We need a six-axis robot arm for press shops and body shops that load sheet panels into welding fixtures by hand today. Two people lift each panel, and the line waits for them. The robot has to carry 60 kg, counting gripper and panel, with the weight centred up to 200 mm in front of the tool face and 150 mm off its axis. It must reach at least 1.9 m horizontally from the turning axis to the wrist and cover 270° round itself. The three big axes should make 90°/s and the wrist axes 150°/s, and panels must land within ±0.5 mm each time.

Sell it complete: something to stand on that copes with a rough floor, the air valves, and a gripper frame that holds a panel at four points. The part on the floor must fit a 1.25 m square, though cables may leave on one side. Try to hold the whole machine to 1,200 kg. Supply is 200 V three-phase at about 10 kW, and air at 0.5 MPa. The tool face is ISO 9409-1 with six M8 on a 100 mm circle. There's weld spatter and grinding dust about. If power or air fails, neither the arm nor the panel may drop. A fitter must be able to change any motor without stripping the arm.

We expect 400 a year. I want the works cost under €30,000 without the control cabinet, so please watch how many different expensive things we buy. How you make it and who supplies it is up to you.

The designer's answer:

**What 60 kg does at full stretch**

The load weighs 589 N. With the tool face 190 mm beyond the bend axis, its centre lies up to 390 mm ahead and 150 mm aside. That puts 589 × 0.418 = 246 N m on the bend axis, and on the roll axis when the wrist is bent. The flange axis sees 589 × 0.15 = 88 N m.

I make the lower arm 870 mm long and put the wrist 1,120 mm along a forearm that lies 200 mm above the elbow. With the arm 70° forward, reach is 200 + 870 sin 70° + 1,138 = 2,155 mm.

**Keeping the elbow light**

The obvious layout puts the third drive at the elbow. Its motor and reducer weigh about 70 kg and add 560 N m at the shoulder, which must also carry the forearm's own moment. Without the link, which saves 80 N m, the total comes to about 4,050 N m, more than the 3,724 N m reducer is rated for. Even with the springs described below, holding alone would take about 2,700 N m, all that the motor gives.

So both drives sit at the shoulder, facing each other. One turns the lower arm. The other turns a 400 mm crank, and a link as long as the lower arm passes its motion to a lever on the elbow. The forearm's moment then goes to axis 3: 60 × 9.81 × 1.51 + 35 × 9.81 × 1.12 = 1,270 N m for load and wrist, before the counterweight on the crank helps.

Axis 2 still carries the weight hanging at the elbow, about 210 kg, plus 155 kg of arm and link at half length. At 70° forward that is 2,300 N m. A counterweight taking 1,360 N m of it at 0.5 m would weigh 277 kg. Two spring cans weigh 45 kg. Each holds two nested springs, 11.8 N/mm together. Squeezed 292 mm they pull 3.4 kN at a 200 mm lever, so the pair gives 1,360 N m and leaves 950, or about 1,100 with the cans' own weight.

**One big drive, bought three times**

Price decides this. Axes 1 to 3 share one 28 N m motor and one reducer size, ratio 121. The motor gives 28 × 121 = 3,390 N m before losses, or 2,700 at 80% efficiency. Axis 2 keeps about 1,600 N m for acceleration. Axis 1 turns roughly 920 kg m² when stretched, so 2,500 N m brings it to 100°/s in 0.64 s. At 2,200 rpm the output makes 109°/s.

A crossed-roller ring carries the turret. The spacer between turret and axis 1's reducer is ground to the measured gap, so the reducer doesn't share the tilting load.

**Wrist motors behind the elbow**

Three 11 kg motors at the wrist would add 33 × 9.81 × 1.12 = 363 N m to axis 3. I put them behind the elbow, where they help to balance the forearm, and drive through three concentric shafts. The price is mitre gears and a controller that corrects axes 5 and 6 when the wrist rolls, and axis 6 when it bends.

The 12 mm inner shaft would whirl at about 1,160 rpm over its 1,123 mm between needle bearings, and it must run at 2,940 for 250°/s. Two oil-filled bronze bushes tie the three shafts together at mid-length, which should lift that to about 4,300 rpm.

Total ratios are 102, 101 and 70.5. From 4.8 N m at 75% efficiency they give about 365, 365 and 250 N m. The reducers come last in each train, so gear backlash shrinks: 0.12 mm at the last spur wheel of axis 5 becomes 0.12 / 63 / 39 × 390 = 0.02 mm at the load.

**Iron below, aluminium above**

At 400 a year a pattern pays for itself, and cored castings give hollow shapes that would need many welds. Base, top flange and counterweight are grey iron. Turret, lower arm, crank and link take shocks and are ductile iron. Elbow, wrist and tilt housings are aluminium, because their weight loads every axis before them. All are sand cast with draft and machined only at seats, joint faces and holes.

The forearm is a 127 mm steel tube welded between a turned flange and bell. Their seats are cut after welding, so distortion doesn't reach the shafts.

The link's two pins are worked hard. At peak torque with the linkage stretched, the link pulls 5,500 / (0.4 × sin 158°) = 37 kN. That bends the upper pin's 20 mm section, which has a screw hole in it, at about 400 MPa, so it is 42CrMo4 tempered to 900 MPa, and the lower pin is made of the same steel. Fatigue at the screw hole and shoulders has still to be worked out. The spur gears are hobbed, hardened and ground; the mitre gears are bought. Turret and elbow covers, valve box and hose bracket are laser-cut sheet, and the gripper is welded from sawn square tube and plate.

**Ends of travel and loss of power**

Polyurethane blocks stop axis 1 at ±152°, two degrees outside its range, and switches trip at 151°. Smaller blocks guard axes 2 and 3. Each motor has a brake: 35 × 121 = 4,235 N m holds the arm even without its springs, when axis 2 needs about 2,450. Each of the four clamps has a valve on the forearm that stays where it was last set, and a check valve keeps the air in. With three valves the fourth clamp would hang on hoses from the floor, without a valve of its own. The valves are 24 mm wide, so four take 96 mm of the 198 mm manifold and the valve box needn't grow. All four clamps lock past centre.

**Cables, hoses and dust**

Power and signal trunks lie in a slack turn round the base's pedestal and rise through two guide tubes to plug blocks behind the turret covers. Wrist leads climb inside the lower arm and loop to the motors. Gripper air lines run outside, wrapped where they rub. Lip seals, O-rings and liquid sealant close the gear rooms, which are filled through nipples.

**Building and servicing it**

The order is floor frame, base, axis 1 reducer, top flange and bearing, then turret. Lower arm and crank go between the cheeks, followed by their drives, the link, elbow, counterweight and spring cans. The wrist is shimmed on a bench and slides into the forearm.

A wrist motor comes out with its pinion: 92 mm over the teeth, through a 95 mm bore. The middle one releases at a coupling screw behind a plug. Shoulder motors come off outward, but the arm must be propped first because the brake leaves with the motor. So no robot may be released without a lock that holds lower arm and crank to the turret, and a rest for the gripper; the loads on both have to be worked out. The model still lacks the lock and the rest. An 8 mm pin then resets the zero of axes 1 to 3, and a level that of the others.

**Check against the brief**

- Payload of 60 kg at the stated offset: met on holding torque, 246 N m plus about 15 for the tilting parts against 350. The tilting load on the wrist reducers' bearings is to be tested.
- Reach: met, 2,155 mm against 1,900. Swing: the axis travels 300° against 270°, but not shown with its lines. The supply conduit lies over a shoulder motor, and air hose and valve lead rise from floor to forearm; their routes and slack must be worked out.
- Speed: met by motor speed, 100°/s against 90 on the main axes and 175, 175 and 250°/s against 150 on the wrist.
- ±0.5 mm: to be tested.
- Floor square: met, 1,080 by 1,124 mm, with four levelling screws for a rough floor. The connector hood stands out on one side and makes it 1,233 mm of the 1,250; the cable gland passes the square there. The air hose leaves on another side and must be led out on this one.
- Mass: missed. The groups add up to 315 + 330 + 135 + 45 + 155 + 20 + 115 + 35 + 195 + 19 = 1,364 kg, 164 too many. A question for the buyer: can floor and crane take that, or must floor frame, base and turret be made thinner and their stiffness worked out again?
- 200 V supply: met. 10 kW: to be tested; the motors total 17.7 kW but don't all work at full load together. The hardest cycle's draw must be worked out, and capped if it passes 10 kW. Air at 0.5 MPa: not shown; from 402 N on each 32 mm piston the clamps' grip must be worked out.
- Tool face: met, six M8 on a 100 mm circle. Four holding points: met, four clamps. Air valves: met, one for each clamp.
- Nothing drops: provided for by brakes, valves and clamps; to be tested.
- Motor change: missed for the shoulder and wrist motors until the arm's lock and the gripper's rest are there and shown to hold. Axis 1's motor stands under the crank, so its way out past the fitted linkage is to be tested.
- Spatter and dust: to be tested.
- €30,000: not costed. Shared drives, sand castings and stock tube serve it. Two kinds of motor and five of reducer are bought.

Some weak spots stay open. The motors' width sets a 120 mm gear centre distance, so the first spur gears run at 13.7 m/s, faster than handbooks advise for grease. Their heat must be worked out and the lubricant changed if need be, and heat and noise need a test. The springs reach about 550 MPa and depend on shot-peening; their fatigue life is still to be calculated. The long gripper can touch the forearm beyond about 100° of bend, so the controller must limit axes 5 and 6 while it is fitted.

design.py (build123d, millimetres) builds the pieces and their assembly, and ends with product, the parts list, where each made piece names the folder of its shop programs. Its other words: bodies: what moves as one, the first standing still; joins: how the copies of a body hold; joints: a tree, each at 0 in the pose drawn; loops: pins that close a linkage; couples: gears, screws, belts and cables; springs: their two ends; cables: drawn only; order: each copy with the way it comes from, and how far; show: about six seconds of the product at work; stands: false if it is held, hung or bolted down; mounted: what a wall, door or bench holds; yearly: how many are made in a year; spec: the ratings, loads, sizes and flows of such a product; drives: what moves each axis; tools: tool points with their payload; tolerances: datums, sizes and fits that matter, by piece. Part 1 of 5:

FILE: design.py
"""Six-axis parallelogram-link handling robot, 60 kg class, with floor frame, valve box and gripper frame."""

import math
from collections import namedtuple
from functools import cache

from build123d import *


# ---------------------------------------------------------------- Skeleton and pose
SHOULDER_X, SHOULDER_Z = -200, 865
ARM_LENGTH = 870  # lower arm and link
CRANK_LENGTH = 400  # crank and elbow lever
FOREARM_RISE = 200  # forearm axis above the elbow
WRIST_REACH = 1120  # elbow to wrist centre, along the forearm
FLANGE_REACH = 190  # wrist centre to tool flange
BASE_ANGLE, ARM_ANGLE, CRANK_ANGLE, ROLL_ANGLE, TOOL_ANGLE = -10, 38, 12, 28, -25
TURRET_STOP, ARM_STOPS, CRANK_STOP = 152, (-71, 46), 26  # angles at which buffers touch, just outside the working ranges
FOLD_STOP, STRETCH_STOP = 27, 159  # the same between crank and lower arm
NEAR, FAR = -1, 1
SIDES = (NEAR, FAR)
FLIP = Rot(180, 0, 0)

HOME = Pos(0, 0, 0)
BASE = Rot(0, 0, BASE_ANGLE)
SHOULDER = Pos(SHOULDER_X, 0, SHOULDER_Z)
ARM = SHOULDER * Rot(0, ARM_ANGLE, 0)
CRANK = SHOULDER * Rot(0, CRANK_ANGLE, 0)
LINK = CRANK * Pos(CRANK_LENGTH, 0, 0) * Rot(0, ARM_ANGLE - CRANK_ANGLE, 0)
UPPER = ARM * Pos(0, 0, ARM_LENGTH) * Rot(0, CRANK_ANGLE - ARM_ANGLE, 0)
ALONG_FOREARM = Pos(0, 0, FOREARM_RISE) * Rot(0, -90, 0)  # z forward, x up
FORE = UPPER * ALONG_FOREARM
WRIST = FORE * Pos(0, 0, WRIST_REACH) * Rot(0, 0, ROLL_ANGLE)
TOOL = FORE * Pos(0, 0, WRIST_REACH + FLANGE_REACH) * Rot(0, 0, TOOL_ANGLE)

# ---------------------------------------------------------------- Shop standards
DRAFT = math.tan(math.radians(1.2))
LEAD_IN = 0.5
EDGE_BREAK = 0.5  # on cut edges that a hand meets; small laser-cut pieces are tumbled instead
PRESS = 0.02  # interference of a press fit
FIT = 0.01  # interference of a bearing's seats: k5 on the shaft, M6 in the housing
FLOAT = (0.02, 0.5)  # a floating bearing's outer ring slides in an H7 seat: its play across, and along the axis
SHIM = 0.5  # DIN 988, chosen from steps of 0.05 to set a pair of tapered bearings or a mitre gear
MESH_SHIM = 0.91  # a pack of sheet shims, 0.6 to 1.3 in steps of 0.08, that sets a cross shaft's mitre gear
END_PLAY = 0.1  # of a bearing's outer ring between its shoulder and what shuts it in
SLIP = 0.04  # clearance of a pilot, off the shaft
PITCH = {3: 0.5, 4: 0.7, 5: 0.8, 6: 1, 8: 1.25, 10: 1.5, 12: 1.75, 16: 2, 20: 2.5}
TAP_DRILL = {3: 2.5, 4: 3.3, 5: 4.2, 6: 5, 8: 6.8, 10: 8.5, 12: 10.2, 16: 14, 20: 17.5}
CLEARANCE = {3: 3.4, 4: 4.5, 5: 5.5, 6: 6.6, 8: 9, 10: 11, 12: 13.5, 16: 17.5, 20: 22}
COUNTERBORE = {4: 8, 5: 10, 6: 11, 8: 15, 10: 18, 12: 20, 16: 26, 20: 36}
HEAD = {3: 5.5, 4: 7, 5: 8.5, 6: 10, 8: 13, 10: 16, 12: 18, 16: 24, 20: 30}
SOCKET = {3: 2.5, 4: 3, 5: 4, 6: 5, 8: 6, 10: 8, 12: 10, 16: 14, 20: 17}
KEYS = {12: (4, 4, 2.5), 19: (6, 6, 3.5), 25: (6, 4, 2.5), 35: (10, 8, 5), 38: (8, 5, 3)}  # DIN 6885 by shaft: width, height, depth of seat
UP = (Align.CENTER, Align.CENTER, Align.MIN)


# ---------------------------------------------------------------- Places
def facing(side, y, x=0, z=0):
    """A place at y from the middle plane, with its z pointing out to that side."""
    return Pos(x, side * y, z) * Rot(-90 * side, 0, 0)


def level(z):
    return Pos(0, 0, z)


def under(z):
    return Pos(0, 0, z) * FLIP


def polar(r, angle):
    return r * math.cos(math.radians(angle)), r * math.sin(math.radians(angle))


def spots(at, points):
    return [at * Pos(u, v, 0) for u, v in points]


def circle(at, r, count, start=0):
    return spots(at, [polar(r, start + 360 * k / count) for k in range(count)])


def flank(sides, y, points):
    return [facing(side, y, x, z) for side in sides for x, z in points]


def corners(u, v):
    return [(u, v), (-u, v), (-u, -v), (u, -v)]


# ---------------------------------------------------------------- Holes: each place lies at a mouth, with z out of the metal
Holes = namedtuple("Holes", "kind places d depth sink sunk cored through pitch", defaults=(0, 0, 0, False, 0))


def drilled(places, d, depth, through=True):
    return Holes("drill", places, d, depth, through=through)


def cleared(places, m, depth, sunk=0):
    """Clearance holes for screws of size m, with the heads sunk so deep."""
    return Holes("drill", places, CLEARANCE[m], depth, COUNTERBORE[m] if sunk else 0, sunk, through=True)


def tapped(places, m, depth, through=False, fine=0):
    return Holes("tap", places, m, depth, through=through, pitch=fine or PITCH[m])


def grease_inlet(places, depth):
    """For a nipple, DIN 71412 M6."""
    return tapped(places, 6, depth, True)


def grease_outlet(places, depth, through=True):
    """For a plug, DIN 906 M10x1."""
    return tapped(places, 10, depth, through, fine=1)


def reamed(places, d, depth, through=False):
    return Holes("ream", places, d, depth, through=through)


def seat(places, d, depth, cored=0, through=False):
    """A fine seat with a lead-in; cored is the hole that is there before."""
    return Holes("seat", places, d, depth, cored=cored, through=through)


def recess(places, d, depth, cored=0, through=False):
    return Holes("recess", places, d, depth, cored=cored, through=through)


def broken(places, d):
    """The broken edge at the mouth of a hole that is there before."""
    return Holes("edge", places, d, EDGE_BREAK)


def countersunk(holes):
    """Threads that stay empty, and so lie open to the hand."""
    return holes._replace(sink=holes.d + 2)


def tap_drill(holes):
    return TAP_DRILL[holes.d] if holes.pitch == PITCH[holes.d] else holes.d - holes.pitch


def drill_depth(holes):
    """How deep the drill's full diameter goes."""
    if holes.kind == "tap":
        return holes.depth + (2.5 if holes.through else 3) * holes.pitch
    return holes.depth + (1 if holes.through else 1.5 if holes.kind == "ream" else 0)


def bore(*features):
    """Cuts holes into the part that is being built."""
    for holes in features:
        r, deep = holes.d / 2, drill_depth(holes)
        if holes.kind == "tap" and not holes.through:
            wall = [(r, 0), (r, -holes.depth), (tap_drill(holes) / 2, -holes.depth), (tap_drill(holes) / 2, -deep)]
        elif holes.sunk:
            wall = [(holes.sink / 2, 2), (holes.sink / 2, -holes.sunk), (r, -holes.sunk), (r, -deep)]
        elif holes.kind in ("seat", "ream"):
            wall = [(r + LEAD_IN, 0), (r, -LEAD_IN), (r, -deep)]
        elif holes.kind == "edge":
            wall = [(r + deep, 0), (r, -deep)]
        else:
            wall = [(r, 0), (r, -deep)]
        if holes.sink and not holes.sunk:
            wall[:1] = [(holes.sink / 2, 0), (r, r - holes.sink / 2)]
        tool = revolved([(0, wall[0][1]), *wall, (0, -deep)])
        with Locations(*holes.places):
            add(tool, mode=Mode.SUBTRACT)


def threads_of(*features):
    return [{"male": False, "d": h.d, "pitch": h.pitch, "from": point(p), "to": point(p, 0, 0, -h.depth)} for h in features if h.kind == "tap" for p in h.places]


def point(frame, x=0, y=0, z=0):
    return [round(v, 3) for v in (frame * Pos(x, y, z)).position]


def way(frame, x=0, y=0, z=1):
    return [round(v, 6) for v in ((frame * Pos(x, y, z)).position - frame.position).normalized()]


# ---------------------------------------------------------------- Shapes that many pieces share
def revolved(profile):
    """A solid of revolution about z, from (radius, z) corners."""
    with BuildPart() as part:
        with BuildSketch(Plane.XZ):
            Polygon(*profile, align=None)
        revolve(axis=Axis.Z)
    return part.part


def stepped(outside, inside=(), start=0, chamfer=LEAD_IN):
    """The half section of a turned piece, from (diameter, z where it ends) steps, with its outer corners chamfered."""
    def run(steps):
        starts = [start, *(z for _, z in steps)]
        return [p for (d, z), z0 in zip(steps, starts) for p in ((d / 2, z0), (d / 2, z))]
    points = run(outside) + run(inside or [(0, outside[-1][1])])[::-1]
    profile = []
    for a, b, c in zip(points[-1:] + points, points, points[1:] + points[:1]):
        before, after = math.dist(a, b), math.dist(b, c)
        convex = (b[0] - a[0]) * (c[1] - b[1]) > (b[1] - a[1]) * (c[0] - b[0])
        if convex and b[0] > 0 and min(before, after) > 2.2 * chamfer > 0:
            profile += [tuple(q + (p - q) * chamfer / far for p, q in zip(end, b)) for end, far in ((a, before), (c, after))]
        else:
            profile.append(b)
    return profile


def tangents(circles, inset=0):
    """Round (u, v, radius) corners taken anticlockwise, a hollow corner with a negative radius: start, middle and end of each arc."""
    normals = []
    for (u, v, r), (p, q, s) in zip(circles, circles[1:] + circles[:1]):
        normals.append(math.atan2(q - v, p - u) - math.pi / 2 + math.asin((r - s) / math.hypot(p - u, q - v)))
    arcs = []
    for (u, v, r), a, b in zip(circles, normals[-1:] + normals, normals):
        sweep = (b - a) % math.tau if r > 0 else -((a - b) % math.tau)
        arcs.append([(u + (r - inset) * math.cos(a + sweep * t), v + (r - inset) * math.sin(a + sweep * t)) for t in (0, 0.5, 1)])
    return arcs


def outline(circles, inset=0):
    arcs = tangents(circles, inset)
    return Face(Wire([e for arc, then in zip(arcs, arcs[1:] + arcs[:1]) for e in (Edge.make_three_point_arc(*arc), Edge.make_line(arc[2], then[0]))]))


def rounded_box(u0, v0, u1, v1, r):
    return [(u0 + r, v0 + r, r), (u1 - r, v0 + r, r), (u1 - r, v1 - r, r), (u0 + r, v1 - r, r)]


def lofted(circles, stations, plane=Plane.XZ, edge=0):
    """A straight loft of one outline through (offset, inset) stations; the ends that are drawn in get an edge radius."""
    with BuildPart() as part:
        loft([plane.offset(w) * outline(circles, inset) for w, inset in stations], ruled=True)
        if edge:
            ends = [w for w, inset in (stations[0], stations[-1]) if inset > 0]
            fillet([e for e in part.edges() if any(all(abs(plane.to_local_coords(e @ t).Z - w) < 1e-4 for t in (0, 1)) for w in ends)], edge)
    return part.part


def drafted(circles, start, end, edge=0, plane=Plane.XZ):
    """An outline raised from start to end with foundry draft. On the XZ plane it rises toward the near side."""
    return lofted(circles, [(start, 0), (end, abs(end - start) * DRAFT)], plane, edge)


def parted(circles, half, edge=0):
    """The same to both sides of a parting on the XZ plane."""
    return lofted(circles, [(-half, half * DRAFT), (0, 0), (half, half * DRAFT)], edge=edge)


def prism(circles, start, end, plane=Plane.XZ):
    with BuildPart() as part:
        extrude(plane.offset(start) * outline(circles), amount=end - start, dir=plane.z_dir)
    return part.part


def wedge(points, start, end, plane=Plane.XZ):
    with BuildPart() as part:
        with BuildSketch(plane.offset(start)):
            Polygon(*points, align=None)
        extrude(amount=end - start, dir=plane.z_dir)
    return part.part


def boss(r, start, end, edge=0):
    """A round boss or core along z, with draft; r is its radius at the end."""
    rise = math.copysign(edge, end - start)
    top = [(r, end - rise), (r - edge, end)] if edge else [(r, end)]
    return revolved([(0, start), (r + abs(end - start) * DRAFT, start), *top, (0, end)])


def block(x0, x1, y0, y1, z0, z1):
    return Solid.make_box(x1 - x0, y1 - y0, z1 - z0, Plane((x0, y0, z0)))


def face_at(part, place):
    """The largest flat face in the plane of a place."""
    plane = Plane(place)
    return max((face for face in part.faces().filter_by(plane) if abs(plane.to_local_coords(face.center()).Z) < 0.01), key=lambda face: face.area)


def edges_along(part, rims):
    middles = [edge @ 0.5 for rim in rims for edge in rim.edges()]
    return [edge for edge in part.edges() if any((edge @ 0.5 - at).length < 0.01 for at in middles)]


def finished(blank, *features):
    """A casting or a blank with its holes and seats cut."""
    with BuildPart() as part:
        add(blank)
        bore(*features)
    return part.part


def turned(profile, *features):
    with BuildPart() as part:
        with BuildSketch(Plane.XZ):
            Polygon(*profile, align=None)
        revolve(axis=Axis.Z)
        bore(*features)
    return part.part


def plate(circles, thickness, *features):
    with BuildPart() as part:
        with BuildSketch():
            add(outline(circles))
        extrude(amount=thickness)
        bore(*features)
    return part.part


def flat_piece(points, thickness, radius=0):
    """The corners away from the edge that is welded, y = 0, are rounded."""
    with BuildPart() as part:
        with BuildSketch() as sketch:
            Polygon(*points, align=None)
            if radius:
                fillet([v for v in sketch.vertices() if v.Y > 1], radius)
        extrude(amount=thickness, dir=(0, 0, 1))
    return part.part


def square_tube(size, wall, start, end, *features, open_ends=()):
    """An open end is chamfered round the outside, and along the flats inside."""
    inside, flat = size / 2 - wall, size / 2 - 2 * wall - 1
    with BuildPart() as part:
        with BuildSketch(Plane.XY.offset(start)):
            RectangleRounded(size, size, 2 * wall)
            RectangleRounded(size - 2 * wall, size - 2 * wall, wall, mode=Mode.SUBTRACT)
        extrude(amount=end - start)
        for z in open_ends:
            chamfer(face_at(part.part, level(z)).outer_wire().edges(), EDGE_BREAK)
            with Locations(level(z) if z == end else under(z)), PolarLocations(0, 4):
                add(wedge([(inside, 0), (inside, -EDGE_BREAK), (inside + EDGE_BREAK, 0)], -flat, flat), mode=Mode.SUBTRACT)
        bore(*features)
    return part.part


Sheet = namedtuple("Sheet", "thickness radius corners flanges holes")  # flanges: (from corner, to corner, straight length), bent up square


def folded(sheet):
    t, r = sheet.thickness, sheet.radius
    with BuildPart() as part:
        with BuildSketch():
            Polygon(*sheet.corners, align=None)
        extrude(amount=t)
        for a, b, length in sheet.flanges:
            along = Vector(*b) - Vector(*a)
            with BuildSketch(Plane(b, x_dir=(along.Y, -along.X, 0), z_dir=-along)):
                with Locations((0, t + r)):
                    Circle(t + r)
                    Circle(r, mode=Mode.SUBTRACT)
                Rectangle(t + r, t + r, align=Align.MIN, mode=Mode.INTERSECT)
                with Locations((r, t + r)):
                    Rectangle(t, length, align=Align.MIN)
            extrude(amount=along.length)
        bore(*sheet.holes)
    return part.part


def key_bar(shaft, middle, length, over=0):
    """A round-ended key in the +x side of a shaft along z; with over, the seat that is milled for it."""
    width, height, depth = KEYS[shaft]
    with BuildPart() as part:
        with BuildSketch(Plane.YZ.offset(shaft / 2 - depth)):
            with Locations((0, middle)):
                SlotOverall(length, width, rotation=90)
        extrude(amount=height + over)
    return part.part


def keyway_top(shaft):
    return shaft / 2 + KEYS[shaft][1] - KEYS[shaft][2] + 0.2


def keyway(shaft, start, end):
    return block(0, keyway_top(shaft), -KEYS[shaft][0] / 2, KEYS[shaft][0] / 2, start, end)


BACKLASH = 0.12
Gear = namedtuple("Gear", "module teeth start end shaft profile groove", defaults=(None,))  # groove: its circlip, and the z at which it starts


def half_tooth(module, teeth, r):
    """Half the angle that a 20 degree involute tooth takes up at radius r."""
    pressure, pitch = math.radians(20), module * teeth / 2
    here = math.acos(min(pitch * math.cos(pressure) / r, 1))
    return (math.pi * module - BACKLASH) / (4 * pitch) + math.tan(pressure) - pressure - math.tan(here) + here


def tip_diameter(module, teeth):
    return module * (teeth + 2)


def spur_gear(gear):
    pitch = gear.module * gear.teeth / 2
    radii = (pitch - 1.25 * gear.module, pitch, pitch + gear.module + 0.3)
    gaps = []
    for k in range(gear.teeth):
        left, right = ([polar(r, 360 * (k + n) / gear.teeth + (1 - 2 * n) * math.degrees(half_tooth(gear.module, gear.teeth, r))) for r in radii] for n in (0, 1))
        gaps.append(Face(Wire([Edge.make_three_point_arc(*left), Edge.make_line(left[2], right[2]), Edge.make_three_point_arc(*right[::-1]), Edge.make_line(right[0], left[0])])))
    with BuildPart() as part:
        add(revolved(gear.profile))
        extrude([Pos(0, 0, gear.start - 0.5) * gap for gap in gaps], amount=gear.end - gear.start + 1, dir=(0, 0, 1), mode=Mode.SUBTRACT)
        add(keyway(gear.shaft, -100, 100), mode=Mode.SUBTRACT)
        if gear.groove:
            clip, start = gear.groove
            add(level(start) * sleeve(clip.groove, clip.shaft + 2, clip.wide, 0), mode=Mode.SUBTRACT)
    return part.part


def meshed(driver, driver_teeth, driven, driven_teeth, contact):
    """The driven gear's place, turned until one of its gaps meets the driver's tooth at the point of contact."""
    def seen(frame):
        x, y, _ = point(frame.inverse(), *contact)
        return math.degrees(math.atan2(y, x)), Vector(way(frame, -y, x, 0))
    (a, first), (b, second) = seen(driver), seen(driven)
    share = 0.5 + math.copysign(1, first.dot(second)) * a * driver_teeth / 360
    return driven * Rot(0, 0, (b - share * 360 / driven_teeth) % (360 / driven_teeth))


# ---------------------------------------------------------------- Standard parts
@cache
def screw(standard, m, length):
    with BuildPart() as part:
        if standard == "ISO7380":
            top = 0.55 * m
            add(revolved([(0, -length), (m / 2 - 0.5, -length), (m / 2, 0.5 - length), (m / 2, 0), (0.88 * m, 0), (0.88 * m, 0.1 * m), (0.7 * m, 0.38 * m), (0.42 * m, top), (0, top)]))
        else:
            top = m
            add(revolved(stepped([(m, 0), (HEAD[m], top)], start=-length, chamfer=min(0.1 * m, 0.5))))
        with BuildSketch(Plane.XY.offset(top)):
            RegularPolygon((SOCKET[m] if top == m else 0.6 * m) / 2, 6, major_radius=False)
        extrude(amount=-0.55 * top, mode=Mode.SUBTRACT)
    return part.part


def hexagon_bolt(m, flats, height, length):
    with BuildPart() as part:
        with BuildSketch():
            RegularPolygon(flats / 2, 6, major_radius=False)
        extrude(amount=height)
        add(revolved(stepped([(m, 1)], start=-length)))
    return part.part


def set_screw(m, length):
    with BuildPart() as part:
        add(revolved(stepped([(m, 0)], start=-length, chamfer=0.15 * m)))
        with BuildSketch():
            RegularPolygon(m / 4, 6, major_radius=False)
        extrude(amount=-0.55 * m, mode=Mode.SUBTRACT)
    return part.part


def nut(m, flats, height):
    with BuildPart() as part:
        with BuildSketch():
            RegularPolygon(flats / 2, 6, major_radius=False)
            Circle(m / 2, mode=Mode.SUBTRACT)
        extrude(amount=height)
    return part.part


def make_grease_nipple():
    with BuildPart() as part:
        add(nut(2, 10, 4))
        add(revolved([(1, -4.5), (3, -4.5), (3, 6), (2.2, 8), (3.2, 10), (2, 12), (1, 12)]))
    return part.part


def lock_nut(m, flats, height, over_all):
    with BuildPart() as part:
        add(nut(m, flats, height))
        add(level(height) * sleeve(m, 0.9 * flats, over_all - height, 0))
    return part.part


def sleeve(inside, outside, length, chamfer=0.3):
    return turned(stepped([(outside, length)], [(inside, length)], chamfer=chamfer))


def inner_ring(d, outside, width, taper=0):
    """The inner ring of a rolling bearing; a tapered one has its large end at z = width."""
    r, edge = d / 2 + 0.14 * (outside - d), 0.5 if d < 20 else 0.8
    return turned([(d / 2 + edge, 0), (r - taper, 0), (r + taper, width), (d / 2 + edge, width), (d / 2, width - edge), (d / 2, edge)])


def outer_ring(d, outside, width, taper=0, bare=False):
    """The outer ring; unless it is bare, with the rolling elements, cage and shields set back from its faces."""
    r, lip, edge = d / 2 + 0.14 * (outside - d) + 0.1, outside / 2 - 0.14 * (outside - d), 0.5 if d < 20 else 0.8
    if bare:
        return sleeve(2 * lip, outside, width, edge)
    return turned([(lip, 0), (outside / 2 - edge, 0), (outside / 2, edge), (outside / 2, width - edge), (outside / 2 - edge, width), (lip, width), (lip, width - 0.6), (r + taper, width - 0.6), (r - 0.9 * taper, 0.6), (lip, 0.6)])


def deep_groove_ring(d, outside, width, outer):
    """A ring of a floating ball bearing: the row of balls, drawn with the outer ring, runs in the inner ring's groove and keeps the two together."""
    with BuildPart() as part:
        add((outer_ring if outer else inner_ring)(d, outside, width))
        with Locations(level(width / 2)):
            Torus((d + outside) / 4, 0.16 * (outside - d) - (0.05 if outer else 0), mode=Mode.ADD if outer else Mode.SUBTRACT)
    return part.part


def ball_race(inside, outside, start, end):
    """The room that a bearing's balls and cage sweep."""
    return level(start) * sleeve(inside, outside, end - start, 0)


def lip_seal(d, outside, width):
    return turned([(d / 2 + 2, 0), (outside / 2, 0), (outside / 2, width), (outside / 2 - 2, width), (outside / 2 - 2, 2), (d / 2 + 3, 2), (d / 2 + 2.5, width - 1), (d / 2, width - 1), (d / 2, width - 2.5)])


def o_ring(d, cord):
    with BuildPart() as part:
        Torus((d + cord) / 2, cord / 2)
    return part.part


Circlip = namedtuple("Circlip", "shaft thick groove wide back lug")  # DIN 471


def circlip(clip):
    r = clip.groove / 2
    with BuildPart() as part:
        with BuildSketch():
            with Locations((-0.25 * clip.back, 0)):
                Circle(r + 0.75 * clip.back)
            with Locations((r, 0)):
                RectangleRounded(2 * clip.lug - 1, 15, 2.5)
            Circle(r, mode=Mode.SUBTRACT)
            with Locations((r, 0)):
                Rectangle(3 * clip.lug, 3, mode=Mode.SUBTRACT)
            with Locations(*[(r + clip.lug / 2 - 0.5, side * 4.5) for side in SIDES]):
                Circle(1.25, mode=Mode.SUBTRACT)
        extrude(amount=clip.thick)
    return part.part


# AC servomotors: the flange face is z = 0, the shaft points to -z
Servo = namedtuple("Servo", "flange thick spigot circle screw size length shaft reach rotor brake cap seal plug")
MAIN_SERVO = Servo(flange=180, thick=18, spigot=114.3, circle=200, screw=12, size=155, length=185, shaft=35, reach=70, rotor=92, brake=(112, 222), cap=(66, 273), seal=(55, 8), plug=36)
WRIST_SERVO = Servo(flange=115, thick=12, spigot=95, circle=130, screw=8, size=106, length=262, shaft=19, reach=50, rotor=56, brake=(78, 280), cap=(56, 315), seal=(35, 6), plug=24)
SHAFT_END = tapped([under(-MAIN_SERVO.reach)], 10, 24)
PLUG_D, BRAKE_PLUG_D, PLUG_LENGTH, SOCKET_LENGTH, SERVO_SPIGOT = 24, 16, 46, 8, 4


def servo_holes(servo, at):
    return circle(at, servo.circle / 2, 4, 45)


def power_plug(servo):
    """Where the power plug sits on the terminal box, with z along the plug."""
    if servo is MAIN_SERVO:
        return Pos(servo.size / 2 + 24, -40, servo.length - 38) * Rot(90, 0, 0)
    return Pos(servo.size / 2 + 20, 0, servo.length - 56) * FLIP


def brake_plug(servo):
    """A main motor's brake has a small plug of its own."""
    return Pos(6, 0, -35) * power_plug(servo)


def encoder_plug(servo):
    turn = Rot(90, 0, 0) if servo is MAIN_SERVO else Rot(0, 90, 0)
    return level(servo.cap[1] - 17) * turn * level(servo.cap[0] / 2 - 3)


def plug(d=PLUG_D, socket=True):
    steps = [(d - 4, SOCKET_LENGTH), (d + 2, 20), (d - 2, 34), (d - 7, PLUG_LENGTH)]
    return turned(stepped(steps, chamfer=0.8) if socket else stepped(steps[1:], start=SOCKET_LENGTH, chamfer=0.8))


def servo_seal(servo):
    return under(servo.seal[1] - SERVO_SPIGOT) * lip_seal(servo.shaft, *servo.seal)


def servo_stator(servo):
    half, notch = servo.size / 2, polar(servo.circle / 2, 45)[0] - HEAD[servo.screw] / 2 - 2
    with BuildPart() as part:
        with BuildSketch():
            Rectangle(servo.flange, servo.flange)
            Circle(servo.circle / 2 + servo.screw - 1, mode=Mode.INTERSECT)
        extrude(amount=servo.thick)
        with BuildSketch(Plane.XY.offset(servo.thick)) as section:
            Rectangle(servo.size, servo.size)
            with Locations(*corners(notch + 20, notch + 20)):
                RectangleRounded(40, 40, 8, mode=Mode.SUBTRACT)
            fillet([v for v in section.vertices() if max(abs(v.X), abs(v.Y)) > half - 0.1], 6)
        extrude(amount=servo.length - servo.thick)
        fillet(part.faces().sort_by(Axis.Z)[-1].edges(), 3)
        for seam in (servo.thick + 22, servo.length - 70, servo.length - 22, *([] if servo is MAIN_SERVO else [servo.length - 64, 120])):  # end brackets meet the laminations
            with BuildSketch(Plane.XY.offset(seam)):
                Rectangle(servo.size + 2, servo.size + 2)
                Rectangle(servo.size - 2, servo.size - 2, mode=Mode.SUBTRACT)
            extrude(amount=1.5, mode=Mode.SUBTRACT)
        add(revolved(stepped([(servo.spigot, 1)], start=-SERVO_SPIGOT)))
        wide, long, high = (80, 84, 46) if servo is MAIN_SERVO else (50, 50, 40)
        add(prism(rounded_box(-wide / 2, servo.length - 6 - long, wide / 2, servo.length - 6, 6), half - 2, half + high, Plane.YZ))
        add(power_plug(servo) * plug(servo.plug))
        inside = [(servo.seal[0], servo.seal[1] - SERVO_SPIGOT), (servo.shaft + 0.2, 30), (servo.rotor + 1.6, servo.length - 30), (servo.shaft + 0.2, servo.length)]
        add(revolved(stepped(inside, start=-SERVO_SPIGOT, chamfer=0)), mode=Mode.SUBTRACT)
        bore(cleared(servo_holes(servo, level(servo.thick)), servo.screw, servo.thick))
        if servo is WRIST_SERVO:
            add(ball_race(servo.shaft - 1, 44.2, 2.9, 17.1), mode=Mode.SUBTRACT)
        else:
            add(brake_plug(servo) * plug(BRAKE_PLUG_D))
    return part.part


def servo_rotor(servo):
    steps = [(servo.shaft, 30.2), (servo.rotor, servo.length - 30.2), (servo.shaft, servo.length + 4), (servo.brake[0] - 24, servo.length + 9), (10, servo.cap[1] - 22), (servo.cap[0] - 16, servo.cap[1] - 20)]
    with BuildPart() as part:
        add(revolved(stepped(steps, start=-servo.reach)))
        add(key_bar(servo.shaft, -0.68 * servo.reach, 0.52 * servo.reach))
        if servo is MAIN_SERVO:
            bore(SHAFT_END)
    return part.part


def servo_brake(servo):
    size, end = servo.brake
    with BuildPart() as part:
        add(lofted(rounded_box(-size / 2, -size / 2, size / 2, size / 2, 14), [(servo.length, 0), (servo.length + 11, 0.5)], Plane.XY, 3))
        add(lofted(rounded_box(-0.39 * size, -0.39 * size, 0.39 * size, 0.39 * size, 8), [(servo.length + 11, 0), (end, 0.5)], Plane.XY, 3))
        with Locations(*[(u, v, servo.length + 11) for u, v in corners(0.425 * size, 0.425 * size)]):
            Cylinder(0.03 * size, 3, align=UP)
        add(revolved(stepped([(size - 22, servo.length + 9.5), (11, end)], start=servo.length, chamfer=0)), mode=Mode.SUBTRACT)
    return part.part


def servo_encoder(servo):
    (d, end), start = servo.cap, servo.brake[1]
    with BuildPart() as part:
        add(revolved(stepped([(d + 4, start + 5), (d, end)], [(d - 12, end - 8), (0, end)], start=start, chamfer=1.5)))
        with Locations(encoder_plug(servo)):
            Cylinder(PLUG_D / 2 - 2, SOCKET_LENGTH, align=UP)
    return part.part


# Cycloidal reducers have the diameter, length, mass and rating of the trade's frame sizes 380, 42 and 25. The output face is z = 0, the input lies toward +z
Reducer = namedtuple("Reducer", "carrier length pilot body flange bolts case_bolts input")  # body, flange: d, from, to; bolts: radius, size, head's z
MAIN_REDUCER = Reducer(222, 131, (60, 5), (255, 20, 127), (295, 95, 119), (78, 16, 107), (138, 12), (48, 46))
ROLL_REDUCER = Reducer(118, 66, (62, 3), (134, 26, 66), (159, 14, 26), (46, 8, 54), (73.5, 6), (40, 24))
BEND_REDUCER = Reducer(118, 65, (30, 3), (134, 6, 34), (159, 34, 52), (34, 8, 57), (73.5, 6), (30, 8))
TWIST_REDUCER = Reducer(94, 62, (30, 3), (110, 22, 50), (133, 10, 22), (23, 8, 0), (61, 5), (24, 26))
CASE_PILOT, O_RING, HOLD_FLANGE = (210, 4), (215, 3), (200, 100)  # the main reducers centre their motor plates, round a carrier that is smaller at the rear
PLATE_CIRCLE = 119.5
PLATE_THREADS = tapped(circle(level(MAIN_REDUCER.body[2]), PLATE_CIRCLE, 8, 22.5), 8, 18)
COLLAR = (6, 4)
HUB_ROOM = (36, 14)  # in the rear of the bend reducer, for its wheel's hub


def output_holes(reducer, at):
    return circle(at, reducer.bolts[0], 8, 22.5)


def case_holes(reducer, at):
    if reducer is ROLL_REDUCER:  # only where a key passes the wrist's prongs
        return spots(at, [polar(reducer.case_bolts[0], a + b) for a in (0, 180) for b in (-36, -18, 0, 18, 36)])
    count = 16 if reducer is MAIN_REDUCER else 12
    return circle(at, reducer.case_bolts[0], count, 180 / count)


def case_threads(reducer):
    return tapped(case_holes(reducer, level(reducer.flange[2])), reducer.case_bolts[1], reducer.flange[2] - reducer.flange[1], True)


def reducer_case(reducer, threaded=False):
    (body, start, end), (flange, front, rear) = reducer.body, reducer.flange
    outside = [(body, front)] * (start < front) + [(flange, rear)] + [(body, end)] * (end > rear)
    inside = [(reducer.carrier + 0.4, HOLD_FLANGE[1] + 1), (HOLD_FLANGE[0] + 0.4, end)] if reducer is MAIN_REDUCER else [(reducer.carrier + 0.4, max(end, rear))]
    with BuildPart() as part:
        add(revolved(stepped(outside, inside, start=min(start, front), chamfer=0.8)))
        holes = case_threads(reducer)
        bore(holes if threaded else cleared(holes.places, holes.d, holes.depth))
        if reducer is MAIN_REDUCER:
            add(level(end - 2.4) * sleeve(O_RING[0] - 1, O_RING[0] + 7, 3, 0), mode=Mode.SUBTRACT)
            add(level(end - 1) * sleeve(HOLD_FLANGE[0] + 0.4, CASE_PILOT[0] - SLIP, CASE_PILOT[1] + 1, LEAD_IN))
            bore(PLATE_THREADS)
    return part.part


TWIST_THREADS = tapped(output_holes(TWIST_REDUCER, under(0)), 8, 16)


def reducer_carrier(reducer, hollow=0):
    with BuildPart() as part:
        d, start = reducer.input
        outside = [(reducer.carrier, HOLD_FLANGE[1]), (HOLD_FLANGE[0], reducer.length)] if reducer is MAIN_REDUCER else [(reducer.carrier, reducer.length)]
        collared = [(hollow, start - 0.1), (d + COLLAR[0] + 0.2, start + COLLAR[1] + 0.1)]
        if reducer is ROLL_REDUCER:  # a relief: the pilot holds only the outer ring of the bend shaft's bearing
            inside = [(52, 2 - reducer.pilot[1]), *collared, (d + 0.1, reducer.length)]
        elif reducer is BEND_REDUCER:
            inside = [*collared, (d + 0.1, reducer.length - HUB_ROOM[1]), (HUB_ROOM[0], reducer.length)]
        else:
            inside = [(hollow, start - 1), (d + 0.6, reducer.length)]
        add(revolved(stepped([(reducer.pilot[0], 0), *outside], inside, start=-reducer.pilot[1], chamfer=0.8)))
        if reducer is TWIST_REDUCER:
            bore(TWIST_THREADS)
        else:
            bore(cleared(output_holes(reducer, level(reducer.length)), reducer.bolts[1], reducer.length, reducer.length - reducer.bolts[2]))
    return part.part


def mitre_gear(teeth, face, shaft, hub, end, shoulder=0):
    """A module 2 mitre gear with its apex at the origin and its hub toward +z; it is ordered with its bore finished for a press fit."""
    module, cone = 2, teeth * math.sqrt(2)
    slant = lambda along, out: ((along + out) / math.sqrt(2), (along - out) / math.sqrt(2))
    small = (cone - face) / cone
    toe, heel, back = slant(cone - face - 0.2, -2.5 * small), slant(cone + 0.2, -2.5), slant(cone + 0.2, -4.5)
    front = slant(cone - face - 0.2, -4.2)
    flank_points = [(h, (cone + h) * half_tooth(module, 2 * cone / module, cone + h) - 0.06) for h in (-3.2, -1.2, 0, 1, 1.9)]
    section = [(h, w) for h, w in flank_points] + [(h, -w) for h, w in flank_points[::-1]]
    tooth = Solid.make_loft([Wire.make_polygon([(slant(cone, h)[0] * f, w * f, slant(cone, h)[1] * f) for h, w in section]) for f in (small, 1)], ruled=True)
    with BuildPart() as part:
        inside, r = (shaft - PRESS) / 2, (hub + FIT) / 2
        add(revolved([(inside, front[1]), front, toe, heel, back, *([(r + 3, back[1]), (r + 3, shoulder), (r, shoulder)] if shoulder else [(r, back[1])]), (r, end - 0.5), (r - 0.5, end), (inside + LEAD_IN, end), (inside, end - LEAD_IN)]))
        with PolarLocations(0, teeth):
            add(tooth)
        add(keyway(shaft, 0, end), mode=Mode.SUBTRACT)
    return part.part


# ================================================================ Floor frame
PAD_THICK, BAR_THICK, BAR_WIDE = 15.88, 44.45, 152.4
FRAME_HALF, RAIL_HALF = 490, 540
FRAME_TOP = PAD_THICK + BAR_THICK
BAR_MIDDLE = FRAME_HALF - BAR_WIDE / 2
FOOT_SCREW = (290, 385)
FOOT_POINTS = corners(*FOOT_SCREW) + corners(*FOOT_SCREW[::-1])
JACK_X = 497
FOOT_THREADS = tapped(spots(level(BAR_THICK / 2), [(x, BAR_MIDDLE - FOOT_SCREW[1]) for x in (-FOOT_SCREW[0], FOOT_SCREW[0])]), 20, BAR_THICK, True)
FOOT_MOUTHS = broken([at * under(-BAR_THICK) for at in FOOT_THREADS.places], FOOT_THREADS.d)
JACK_THREADS = tapped(spots(level(BAR_THICK / 2), [(-JACK_X, 0), (JACK_X, 0)]), 20, BAR_THICK, True)
FOOT_DOWEL, FOOT_DOWEL_AT = (12, 40), (340, -392)  # two dowels put a refitted robot back in its place
RAIL_DOWEL_HOLE = reamed([Pos(FOOT_DOWEL_AT[0], FOOT_DOWEL_AT[1] + BAR_MIDDLE, BAR_THICK / 2)], FOOT_DOWEL[0], FOOT_DOWEL[1] / 2)
CROSS_HALF = FRAME_HALF - BAR_WIDE
PAD_OUTLINE = rounded_box(-78, -72, 78, 72, 4)
ANCHOR_HOLES = drilled(spots(level(PAD_THICK), [(-56, -36), (56, -36)]), 18, PAD_THICK)
PAD_PIN_HOLES = drilled(spots(level(PAD_THICK), [(-56, -60), (56, -60)]), 9, PAD_THICK)
BARS = [BASE * Rot(0, 0, a) * Pos(0, -BAR_MIDDLE, PAD_THICK + BAR_THICK / 2) for a in (0, 180, 90, 270)]
PADS = [BASE * Rot(0, 0, a) * Pos(x, -FRAME_HALF, 0) for a in (0, 180) for x in (-140, 140)]
JACKS = spots(BASE * level(FRAME_TOP), corners(JACK_X, BAR_MIDDLE))


def make_floor_rail():
    with BuildPart() as part:
        Box(2 * RAIL_HALF, BAR_WIDE, BAR_THICK)
        chamfer(part.faces().filter_by(Axis.X).edges(), EDGE_BREAK)
        bore(FOOT_THREADS, FOOT_MOUTHS, JACK_THREADS, RAIL_DOWEL_HOLE)
    return part.part


def make_floor_cross_bar():
    with BuildPart() as part:
        Box(2 * CROSS_HALF, BAR_WIDE, BAR_THICK)
        bore(FOOT_THREADS, FOOT_MOUTHS)
    return part.part


def make_floor_pad():
    return plate(PAD_OUTLINE, PAD_THICK, ANCHOR_HOLES, PAD_PIN_HOLES)


# ================================================================ Base
FOOT_HALF, FOOT_UNDER, FOOT_TOP = 428, 64, 100
DRUM_R, DRUM_TOP, DRUM_WALL = 390, 300, 10
DECK_UNDER, DECK_BORE_R, TUB_FLOOR = 274, 290, 74
PEDESTAL_R, PEDESTAL_TOP = 104, 226
PORT_HALF, PORT_TOP, PORT_FACE = 148, 276, 426
PORT_WINDOW = rounded_box(-112, 104, 112, 244, 16)
FOOT_OUTLINE = [(*polar(math.hypot(FOOT_HALF - 20, FOOT_HALF - 50), a + 45 + b * math.degrees(math.atan2(30, 2 * FOOT_HALF - 70))), 20) for a in (0, 90, 180, 270) for b in (-1, 1)]
FOOT_SOLE = [(385, 290, 36), (385, 385, 26), (290, 385, 36)]
RIB_THICK = 24
FLANGE_R, FLANGE_TOP, FLANGE_CIRCLE, FLANGE_SCREWS = 350, 320, 322, 36
PORT_SCREWS = [(x, z) for x in (-132, 132) for z in (86, 170, 258)] + [(-44, 258), (44, 258)]
FOOT_HOLES = cleared(spots(level(FOOT_TOP), FOOT_POINTS), 20, FOOT_TOP - FRAME_TOP, 1.5)
DRAIN_HOLES = drilled(circle(level(TUB_FLOOR), 240, 4, 45), 6.6, TUB_FLOOR - FOOT_UNDER)  # they drain the tub, and hold it on the mill
DECK_SEAT = seat([level(DRUM_TOP)], 2 * DECK_BORE_R, 10, cored=2 * DECK_BORE_R - 6)
PEDESTAL_SEAT = seat([level(PEDESTAL_TOP)], MAIN_REDUCER.pilot[0], 6)
# A pad on the pedestal faces the window: it has axis 1's grease outlet and the earth point, and is masked from paint
SERVICE_FACE, SERVICE_Z, SERVICE_EARTH_X = 108, PEDESTAL_TOP - 22, -28
GREASE_WAYS = [drilled([facing(NEAR, SERVICE_FACE, 0, SERVICE_Z)], 9, SERVICE_FACE - 8, False), drilled([level(PEDESTAL_TOP - PEDESTAL_SEAT.depth)], 22, 21, False)]
PEDESTAL_OUTLET = grease_outlet(GREASE_WAYS[0].places, 11, False)
BASE_EARTH_THREAD = tapped([facing(NEAR, SERVICE_FACE, SERVICE_EARTH_X, SERVICE_Z)], 5, 10)
# One dowel stands in a round hole, the other in a slot that points at it, so that their distance needn't match
FOOT_DOWEL_PLACES = [Rot(0, 0, a) * Pos(*FOOT_DOWEL_AT, FRAME_TOP) * Rot(0, 0, math.degrees(math.atan2(*FOOT_DOWEL_AT[::-1]))) * FLIP for a in (0, 180)]
FOOT_DOWEL_HOLE = reamed(FOOT_DOWEL_PLACES[:1], FOOT_DOWEL[0] + 0.03, FOOT_DOWEL[1] / 2 + 1)
FOOT_SLOT = (FOOT_DOWEL[0] + 4, FOOT_DOWEL[0] + SLIP, FOOT_DOWEL[1] / 2 + 2)  # long, wide, deep
BASE_THREADS = [
    tapped(circle(level(DRUM_TOP), FLANGE_CIRCLE, FLANGE_SCREWS, 5), 10, 19),
    tapped(output_holes(MAIN_REDUCER, level(PEDESTAL_TOP)), 16, 28),
    tapped(flank([NEAR], PORT_FACE, PORT_SCREWS), 6, 12),
    PEDESTAL_OUTLET, BASE_EARTH_THREAD,
]


@cache
def base_room(stock=0):
    """The ring-shaped room for the cable loop, with the window to the connector box"""
    inside, mouth = DRUM_R - DRUM_WALL, DECK_BORE_R - 3
    with BuildPart() as part:
        add(revolved([(0, PEDESTAL_TOP + stock), (PEDESTAL_R, PEDESTAL_TOP + stock), (PEDESTAL_R + 10, TUB_FLOOR + 12), (PEDESTAL_R + 22, TUB_FLOOR), (inside - 8, TUB_FLOOR), (inside + 4, TUB_FLOOR + 12),
                      (inside, DECK_UNDER - 12), (inside - 12, DECK_UNDER), (mouth, DECK_UNDER), (mouth, DRUM_TOP + stock), (mouth - 3, DRUM_TOP + 50), (0, DRUM_TOP + 50)]))
        add(prism(PORT_WINDOW, 330, PORT_FACE + 40))
        add(prism(rounded_box(SERVICE_EARTH_X - 14, SERVICE_Z - 14, 14, SERVICE_Z + 14, 8), PEDESTAL_R - 20, SERVICE_FACE), mode=Mode.SUBTRACT)
    return part.part


@cache
def base_shell(stock=0):
    rise = DRUM_TOP - FOOT_UNDER
    with BuildPart() as part:
        add(drafted(FOOT_OUTLINE, FOOT_UNDER, FOOT_TOP, 5, Plane.XY))
        add(revolved([(0, FOOT_UNDER + 1), (DRUM_R + rise * DRAFT, FOOT_UNDER + 1), (DRUM_R, DRUM_TOP - 9), (DRUM_R - 2, DRUM_TOP - 5), (DRUM_R - 6, DRUM_TOP - 3), (FLANGE_R + 6, DRUM_TOP - 3), (FLANGE_R + 5, DRUM_TOP + stock), (0, DRUM_TOP + stock)]))
        rib = wedge([(DRUM_R - 10, FOOT_TOP - 5), (572, FOOT_TOP - 5), (570, FOOT_TOP + 6), (DRUM_R + 2, DRUM_TOP - 12), (DRUM_R - 10, DRUM_TOP - 12)], -RIB_THICK, RIB_THICK)
        rib &= drafted(rounded_box(300, -RIB_THICK / 2 - 2, 640, RIB_THICK / 2 + 2, 10), FOOT_TOP - 6, DRUM_TOP, plane=Plane.XY)
        with PolarLocations(0, 4, 45):
            add(rib)
        with PolarLocations(0, 4):
            add(drafted(FOOT_SOLE, FOOT_UNDER + 1, FRAME_TOP - stock, plane=Plane.XY))
        port = drafted(rounded_box(-PORT_HALF - 4, -PORT_FACE - 20, PORT_HALF + 4, -330, 8), FOOT_UNDER, PORT_TOP, plane=Plane.XY)
        add(port)
        add(block(-PORT_HALF - 12, PORT_HALF + 12, -500, -PORT_FACE, FOOT_UNDER - 1, PORT_TOP + 1), mode=Mode.SUBTRACT)
        add(revolved([(0, FOOT_UNDER - 1), (PEDESTAL_R - 4, FOOT_UNDER - 1), (PEDESTAL_R - 14, PEDESTAL_TOP - 56), (PEDESTAL_R - 26, PEDESTAL_TOP - 44), (0, PEDESTAL_TOP - 44)]), mode=Mode.SUBTRACT)
    return part.part


def sole_rims():
    return [face.outer_wire() for face in base_shell().faces().filter_by(Plane.XY).group_by(Axis.Z)[0]]


def make_base():
    with BuildPart() as part:
        add(base_shell())
        add(base_room(), mode=Mode.SUBTRACT)
        chamfer(edges_along(part, sole_rims()), EDGE_BREAK)
        bore(DECK_SEAT, PEDESTAL_SEAT, FOOT_HOLES, FOOT_DOWEL_HOLE, DRAIN_HOLES, *GREASE_WAYS, *BASE_THREADS)
        with BuildSketch(Plane(FOOT_DOWEL_PLACES[1])):
            SlotOverall(*FOOT_SLOT[:2])
        extrude(amount=-FOOT_SLOT[2], mode=Mode.SUBTRACT)
    return part.part


# Top flange: centres and carries the turret bearing; the dog on its front ends axis 1
BEARING_UNDER, BEARING_HIGH, BEARING_BORE_R, BEARING_R = 340, 45, 195, 262
BEARING_TOP = BEARING_UNDER + BEARING_HIGH
RACE_R, INNER_CIRCLE, OUTER_CIRCLE, OUTER_SCREWS = 228, 208, 249, 24
OUTER_PILOT, INNER_PILOT = (470, 5), (440, 3)  # the outer ring's spigot, and the lip of the inner ring
GUIDE_R, MASTER_D = 172, 8  # the circle of guide tubes and switches; the pin that sets an axis to its zero
FLANGE_SPIGOT = (2 * DECK_BORE_R - SLIP, 8)
# The turret's lug meets a buffer squarely. Brake and buffer stop 1,400 J in 33 mm, with 75 kN
STOP_R, STOP_Z, STOP_LUG_HALF = 298, 358, 32
STOP_BUFFER_SIZE, STOP_BUFFER_HIGH, STOP_BUFFER_SEAT = (64, 64), 70, 12
DOG_FACES = [Rot(0, 0, 90 + side * (180 - TURRET_STOP)) * facing(side, -STOP_LUG_HALF - STOP_BUFFER_HIGH, STOP_R, STOP_Z) * Rot(side * math.degrees(math.atan(DRAFT)), 0, 0) for side in SIDES]
DOG_TOP = STOP_Z + STOP_BUFFER_SIZE[1] / 2 + 3
DOG_THREADS = tapped(DOG_FACES, 12, 22)
FLANGE_HOLES = cleared([at for at in circle(level(FLANGE_TOP), FLANGE_CIRCLE, FLANGE_SCREWS, 5) if at.position.Y < FLANGE_CIRCLE - 5], 10, FLANGE_TOP - DRUM_TOP, 11)
FLANGE_MOUTHS = broken(FLANGE_HOLES.places, FLANGE_HOLES.sink)
BEARING_SEAT = seat([level(BEARING_UNDER)], OUTER_PILOT[0], OUTER_PILOT[1] + 1, cored=2 * RACE_R + 4)
BEARING_THREADS = tapped(circle(level(BEARING_UNDER), OUTER_CIRCLE, OUTER_SCREWS), 12, BEARING_UNDER - DRUM_TOP - 8, True)
TARGET_TOP, TARGET_R = BEARING_UNDER - BEARING_SEAT.depth, 15  # the overrun switches see this boss
TONGUE_HALF = 20  # its tongue stays clear of the guide tubes when a buffer is fully squeezed
TARGET = Pos(0, -GUIDE_R, TARGET_TOP)
TARGET_HOLE = reamed([TARGET], MASTER_D, 12)
FLANGE_HOLDS = drilled(circle(level(FLANGE_TOP), 279, 4, 45), 6.6, FLANGE_TOP - DRUM_TOP + FLANGE_SPIGOT[1])  # they hold it on the mill

@cache
def top_flange_casting(stock=0):
    spigot, low = FLANGE_SPIGOT[0] / 2 + stock, DRUM_TOP - FLANGE_SPIGOT[1]
    with BuildPart() as part:
        add(revolved([(RACE_R - 6, DRUM_TOP + 8), (spigot - stock - 22, DRUM_TOP + 8), (spigot - stock - 18, low), (spigot - (0.3 if stock else 0), low), (spigot, DRUM_TOP - stock), (FLANGE_R - 0.3, DRUM_TOP - stock), (FLANGE_R, DRUM_TOP + 8),
                      (FLANGE_R - 0.3, FLANGE_TOP - 2), (FLANGE_R - 2, FLANGE_TOP), (BEARING_R + 4, FLANGE_TOP), (BEARING_R + 0.5, FLANGE_TOP + 4), (BEARING_R, BEARING_UNDER + stock), (RACE_R + 3, BEARING_UNDER + stock), (RACE_R + 2, FLANGE_TOP + 4), (RACE_R - 5, FLANGE_TOP)]))
        tongue = [(-TONGUE_HALF, -RACE_R - 4, 12), (TONGUE_HALF, -RACE_R - 4, 12), (0, -GUIDE_R, TARGET_R + 2)]
        add(lofted(tongue, [(DRUM_TOP, 0.2), (DRUM_TOP + 8, 0), (FLANGE_TOP, 0.3)], Plane.XY))
        add(TARGET * boss(TARGET_R, FLANGE_TOP - TARGET_TOP - 1, stock))
        corner = [point(DOG_FACES[0], along, 0, -4)[:2] for along in (3 - STOP_BUFFER_SIZE[0] / 2, STOP_BUFFER_SIZE[0] / 2 - 6)]
        dog = [*((u, v, 4) for u, v in corner), *((-u, v, 4) for u, v in corner[::-1])]
        add(lofted(dog, [(FLANGE_TOP - 1, (STOP_Z - DOG_TOP) * DRAFT), (DOG_TOP, (DOG_TOP - STOP_Z) * DRAFT)], Plane.XY))
    return part.part


def make_top_flange():
    with BuildPart() as part:
        add(top_flange_casting())
        for z in (DRUM_TOP, BEARING_UNDER):
            chamfer(face_at(part, level(z)).outer_wire().edges(), EDGE_BREAK)
        bore(FLANGE_HOLDS, FLANGE_HOLES, FLANGE_MOUTHS, BEARING_SEAT, BEARING_THREADS, TARGET_HOLE, DOG_THREADS)
    return part.part


def turret_screws(z):
    return spots(level(z), [polar(INNER_CIRCLE, a + side * (15 + 12.5 * k)) for a in (0, 180) for side in SIDES for k in range(4)])


INNER_THREADS = tapped(turret_screws(BEARING_HIGH), 12, 28)
OUTER_HOLES = cleared(circle(level(BEARING_HIGH), OUTER_CIRCLE, OUTER_SCREWS), 12, BEARING_HIGH, 13)


def make_turret_bearing_inner():
    middle, lip, top = BEARING_HIGH / 2, (INNER_PILOT[0] + SLIP) / 2, BEARING_HIGH + INNER_PILOT[1]
    return turned([(BEARING_BORE_R, 1), (RACE_R - 1, 1), (RACE_R - 1, middle - 8), (RACE_R + 7, middle), (RACE_R - 1, middle + 8), (RACE_R - 1, top), (lip + LEAD_IN, top), (lip, top - LEAD_IN), (lip, BEARING_HIGH), (BEARING_BORE_R, BEARING_HIGH)], INNER_THREADS)


def make_turret_bearing_outer():
    middle, spigot, low = BEARING_HIGH / 2, (OUTER_PILOT[0] - SLIP) / 2, -OUTER_PILOT[1]
    return turned([(RACE_R + 1, low), (spigot - LEAD_IN, low), (spigot, low + LEAD_IN), (spigot, 0), (BEARING_R, 0), (BEARING_R, BEARING_HIGH - 1), (BEARING_R - 1, BEARING_HIGH), (RACE_R + 1, BEARING_HIGH), (RACE_R + 1, middle + 6.1), (RACE_R + 7.1, middle),
                   (RACE_R + 1, middle - 6.1)], OUTER_HOLES)


# Connector plate, with a hood that is screwed to two cleats and covers the plugs
PORT_THICK, BOX_THICK = 4.76, 1.9
BOX_SIZE, BOX_LENGTH, BOX_Z = 160, 238, 166
PORT = BASE * facing(NEAR, PORT_FACE)
PORT_OUTLINE = rounded_box(-PORT_HALF + 3, 70, PORT_HALF - 3, PORT_TOP - 4, 8)
BOARD_SIZE, BOARD_HOLES, BOARD_Z, BOARD_LIFT = (110, 56), corners(50, 23), 208, 8
BOARD_THICK, BOARD_DRILL, BOARD_HEADERS = 1.6, 3.2, (-42, 42)  # battery in, encoders out
BATTERY_AT, EARTH_AT = (88, 140), (-94, 150)
Connector = namedtuple("Connector", "at barrel flange screws plug")  # a flange socket with the cabinet's plug on it
POWER, SIGNAL = Connector(Pos(-33, 142, PORT_THICK), 68, 76, 31, 74), Connector(Pos(38, 142, PORT_THICK), 40, 50, 20, 44)
CONNECTOR_FLANGE, CONNECTOR_BACK, CONNECTOR_FRONT = 4, 20, 84
PORT_HOLES = [cleared(spots(level(PORT_THICK), PORT_SCREWS), 6, PORT_THICK), *(drilled([socket.at], socket.barrel + 1, PORT_THICK) for socket in (POWER, SIGNAL))]
SOCKET_THREADS = tapped([hole for socket in (POWER, SIGNAL) for hole in spots(socket.at, corners(socket.screws, socket.screws))], 4, PORT_THICK, True)
BATTERY_SCREWS = [(0, -28), (0, 28)]
PORT_THREADS = tapped(spots(Pos(0, BOARD_Z, PORT_THICK), BOARD_HOLES) + spots(Pos(*BATTERY_AT, PORT_THICK), BATTERY_SCREWS), 3, PORT_THICK, True)
EARTH_THREAD = tapped([Pos(*EARTH_AT, PORT_THICK)], 5, PORT_THICK, True)  # its face is masked from paint
BOX_LEG = BOX_SIZE - 3 * BOX_THICK
HOOD_SCREWS, HOOD_SCREW_OUT = (-45, 0, 45), 38
CLEAT_OUTLINE = [(-60, 0), (60, 0), (60, 50), (-60, 50)]
CLEAT_THREADS = tapped([Pos(u, HOOD_SCREW_OUT, PORT_THICK) for u in HOOD_SCREWS], 4, PORT_THICK, True)
CLEATS = [PORT * Pos(0, BOX_Z, PORT_THICK) * Rot(0, 0, a) * Pos(0, BOX_THICK + PORT_THICK + 0.2 - BOX_SIZE / 2, 0) * Rot(90, 0, 0) for a in (90, 270)]
HOOD_HOLES = drilled([Pos(BOX_LEG + 2 * BOX_THICK, HOOD_SCREW_OUT, BOX_SIZE / 2 + u) * Rot(0, 90, 0) for u in HOOD_SCREWS], 5, BOX_THICK)
BOX_HALF = Sheet(BOX_THICK, BOX_THICK, [(0, 0), (BOX_LEG, 0), (BOX_LEG, BOX_LENGTH), (0, BOX_LENGTH)], [((BOX_LEG, 0), (BOX_LEG, BOX_LENGTH), BOX_SIZE - 2 * BOX_THICK)], [HOOD_HOLES])
BOX_HALVES = [PORT * Pos(0, BOX_Z, PORT_THICK) * Rot(0, 0, a) * Pos(BOX_THICK - BOX_SIZE / 2, BOX_SIZE / 2, 0) * Rot(90, 0, 0) for a in (0, 180)]
BOX_END = PORT * Pos(0, BOX_Z, PORT_THICK + BOX_LENGTH)
BOX_END_OUTLINE = rounded_box(-BOX_SIZE / 2, -BOX_SIZE / 2, BOX_SIZE / 2, BOX_SIZE / 2, 3)
GLAND_AT, GLAND_THREAD, CONDUIT_D = Pos(25, 8, BOX_THICK), 50, 42
GLAND_HOLE = drilled([GLAND_AT], GLAND_THREAD + 0.5, BOX_THICK)
BOARD = PORT * Pos(0, BOARD_Z, -BOARD_LIFT) * Rot(0, 180, 0)
BATTERY = PORT * Pos(*BATTERY_AT, 0) * Rot(0, 180, 0)
EARTH_WASHER, LUG_SHEET = (5.3, 10, 0.6), 1.2  # the washer is serrated
EARTH_POINTS = [PORT * Pos(*EARTH_AT, 0) * FLIP, BASE * BASE_EARTH_THREAD.places[0]]
EARTHS = [at * level(EARTH_WASHER[2]) for at in EARTH_POINTS]
EARTH_BARREL = Pos(0, -11, 4.2) * Rot(90, 0, 0)


def make_connector_plate():
    return plate(PORT_OUTLINE, PORT_THICK, *PORT_HOLES, SOCKET_THREADS, PORT_THREADS, EARTH_THREAD)


def make_hood_cleat():
    return finished(flat_piece(CLEAT_OUTLINE, PORT_THICK, 4), CLEAT_THREADS)


def make_connector_box_half():
    return folded(BOX_HALF)


def make_connector_box_end():
    return plate(BOX_END_OUTLINE, BOX_THICK, GLAND_HOLE)


def connector(socket):
    half = socket.flange / 2
    with BuildPart() as part:
        add(prism(rounded_box(-half, -half, half, half, 5), 0, CONNECTOR_FLANGE, Plane.XY))
        add(revolved(stepped([(socket.barrel, 16), (socket.plug, 40), (socket.barrel - 2, 66), (socket.barrel - 16, CONNECTOR_FRONT)], start=-CONNECTOR_BACK, chamfer=1)))
        bore(cleared(spots(level(CONNECTOR_FLANGE), corners(socket.screws, socket.screws)), 4, CONNECTOR_FLANGE))
    return part.part


def make_conduit_gland():
    with BuildPart() as part:
        add(nut(CONDUIT_D + 0.5, 55, 8))
        add(revolved(stepped([(GLAND_THREAD, 0), (52, 28)], [(CONDUIT_D + 0.5, 28)], start=-12, chamfer=1)))
    return part.part


def make_earth_lug():
    with BuildPart() as part:
        add(prism([(0, 0, 5), (0, -13, 3)], 0, LUG_SHEET, Plane.XY))
        add(EARTH_BARREL * revolved(stepped([(7.5, 9)], chamfer=0.3)))
        bore(drilled([level(LUG_SHEET)], 5.3, LUG_SHEET))
    return part.part


def make_battery_board():
    with BuildPart() as part:
        with BuildSketch():
            Rectangle(*BOARD_SIZE)
            with Locations(*BOARD_HOLES):
                Circle(BOARD_DRILL / 2, mode=Mode.SUBTRACT)
        extrude(amount=BOARD_THICK)
    return part.part


def make_battery_pack():
    with BuildPart() as part:
        add(prism(rounded_box(-18, -33, 18, 33, 4), 0, 2, Plane.XY))
        add(prism(rounded_box(-18, -22, 18, 22, 4), 2, 20, Plane.XY))
        bore(cleared(spots(level(2), BATTERY_SCREWS), 3, 2))
    return part.part


# ================================================================ Turret
DISC_UNDER, DISC_TOP = BEARING_TOP + 4, 420
CHEEK_IN, CHEEK_OUT, CHEEK_FACE, COVER_FACE, CHEEK_BOSS_R = 188, 220, 225, 235, 150
CHEEK_OUTLINE = [(-268, 424, 14), (130, 424, 14), (104, 546, 40), (SHOULDER_X, SHOULDER_Z, 166), (-342, 672, -60)]
SIDE_PAD = [(-258, 432, 14), (74, 432, 14), (74, 636, 14), (52, 692, 12), (-258, 692, 14)]
SIDE_POCKET = rounded_box(-176, 448, 20, 672, 20)
POCKET_FLOOR = 200
COVER_OUTLINE = rounded_box(-198, 426, 42, 696, 5)
COVER_THICK = 2.28
COVER_SCREWS = [(x, z) for x in (-188, 32) for z in (436, 520, 604, 686)] + [(-78, 436), (-78, 686)]
LIFT_POINTS, LIFT_FACE = [(x, z) for x in (-222, 62) for z in (452, 596)], COVER_FACE + 3  # their bosses are faced with the reducer's seat, and the turret lies on them while the other is cut
ANCHOR_RISE, ANCHOR_D = 200, 25
ANCHOR_Z, LUG_IN, LUG_OUT = SHOULDER_Z + ANCHOR_RISE, 212, 236
ANCHOR_LUG = [(SHOULDER_X - 92, 1006, 8), (SHOULDER_X, SHOULDER_Z, -CHEEK_BOSS_R - 5), (SHOULDER_X + 92, 1006, 8), (SHOULDER_X + 66, ANCHOR_Z - 6, 8), (SHOULDER_X + 24, ANCHOR_Z + 6, 18), (SHOULDER_X - 24, ANCHOR_Z + 6, 18), (SHOULDER_X - 66, ANCHOR_Z - 6, 8)]  # its top is flat for the turret to stand on
SHELF_TOP, FRONT_SHELF_TOP, SHELF_IN, SHELF_THICK = 884, 790, 70, 38
REAR_BRACKET = [(56, 730, 8), (84, 816, 8), (84, SHELF_TOP - 8, 8), (-36, SHELF_TOP - 8, 8)]
BRACKET_BOSS = (100, CHEEK_IN - 9, 838)  # a tapped boss on the rear bracket, for a lashing eye
FRONT_BRACKET = [(-300, 690, 8), (-322, FRONT_SHELF_TOP - 8, 8), (-440, FRONT_SHELF_TOP + 14, 8), (-454, 768, 8)]
BUFFER_SIZE, BUFFER_HIGH, BUFFER_SEAT = (40, 56), 40, 10
BUFFER_Z, BUFFER_Y, BUFFER_FACE = 178, 92, 90  # on the lower arm
TAIL_UNDER, TAIL_BUFFER_X = -84, 475  # on the crank
# Each shelf lies square to the lower arm's buffer and under the whole of it
SHELVES = [SHOULDER * Rot(0, angle, 0) * Pos(math.copysign(BUFFER_FACE + BUFFER_HIGH + SHELF_THICK / 2, angle), 0, BUFFER_Z) for angle in ARM_STOPS]
SHELF_OUTLINE = rounded_box(-SHELF_THICK / 2, -BUFFER_SIZE[1] / 2 - 8, SHELF_THICK / 2, BUFFER_SIZE[1] / 2 + 8, 5)
# One rib behind motor 1 carries the buffer that the crank lands on, and hangs down as the lug that ends axis 1
POST_BUFFER = SHOULDER * Rot(0, CRANK_STOP, 0) * Pos(TAIL_BUFFER_X, 0, TAIL_UNDER - BUFFER_HIGH)
POST_TOP = [point(POST_BUFFER, along, 0, -4)[::2] for along in (BUFFER_SIZE[0] / 2, -BUFFER_SIZE[0] / 2)]
LUG_INNER, LUG_OUTER, LUG_UNDER = STOP_R - STOP_BUFFER_SIZE[0] / 2, STOP_R + STOP_BUFFER_SIZE[0] / 2, STOP_Z - STOP_BUFFER_SIZE[1] / 2
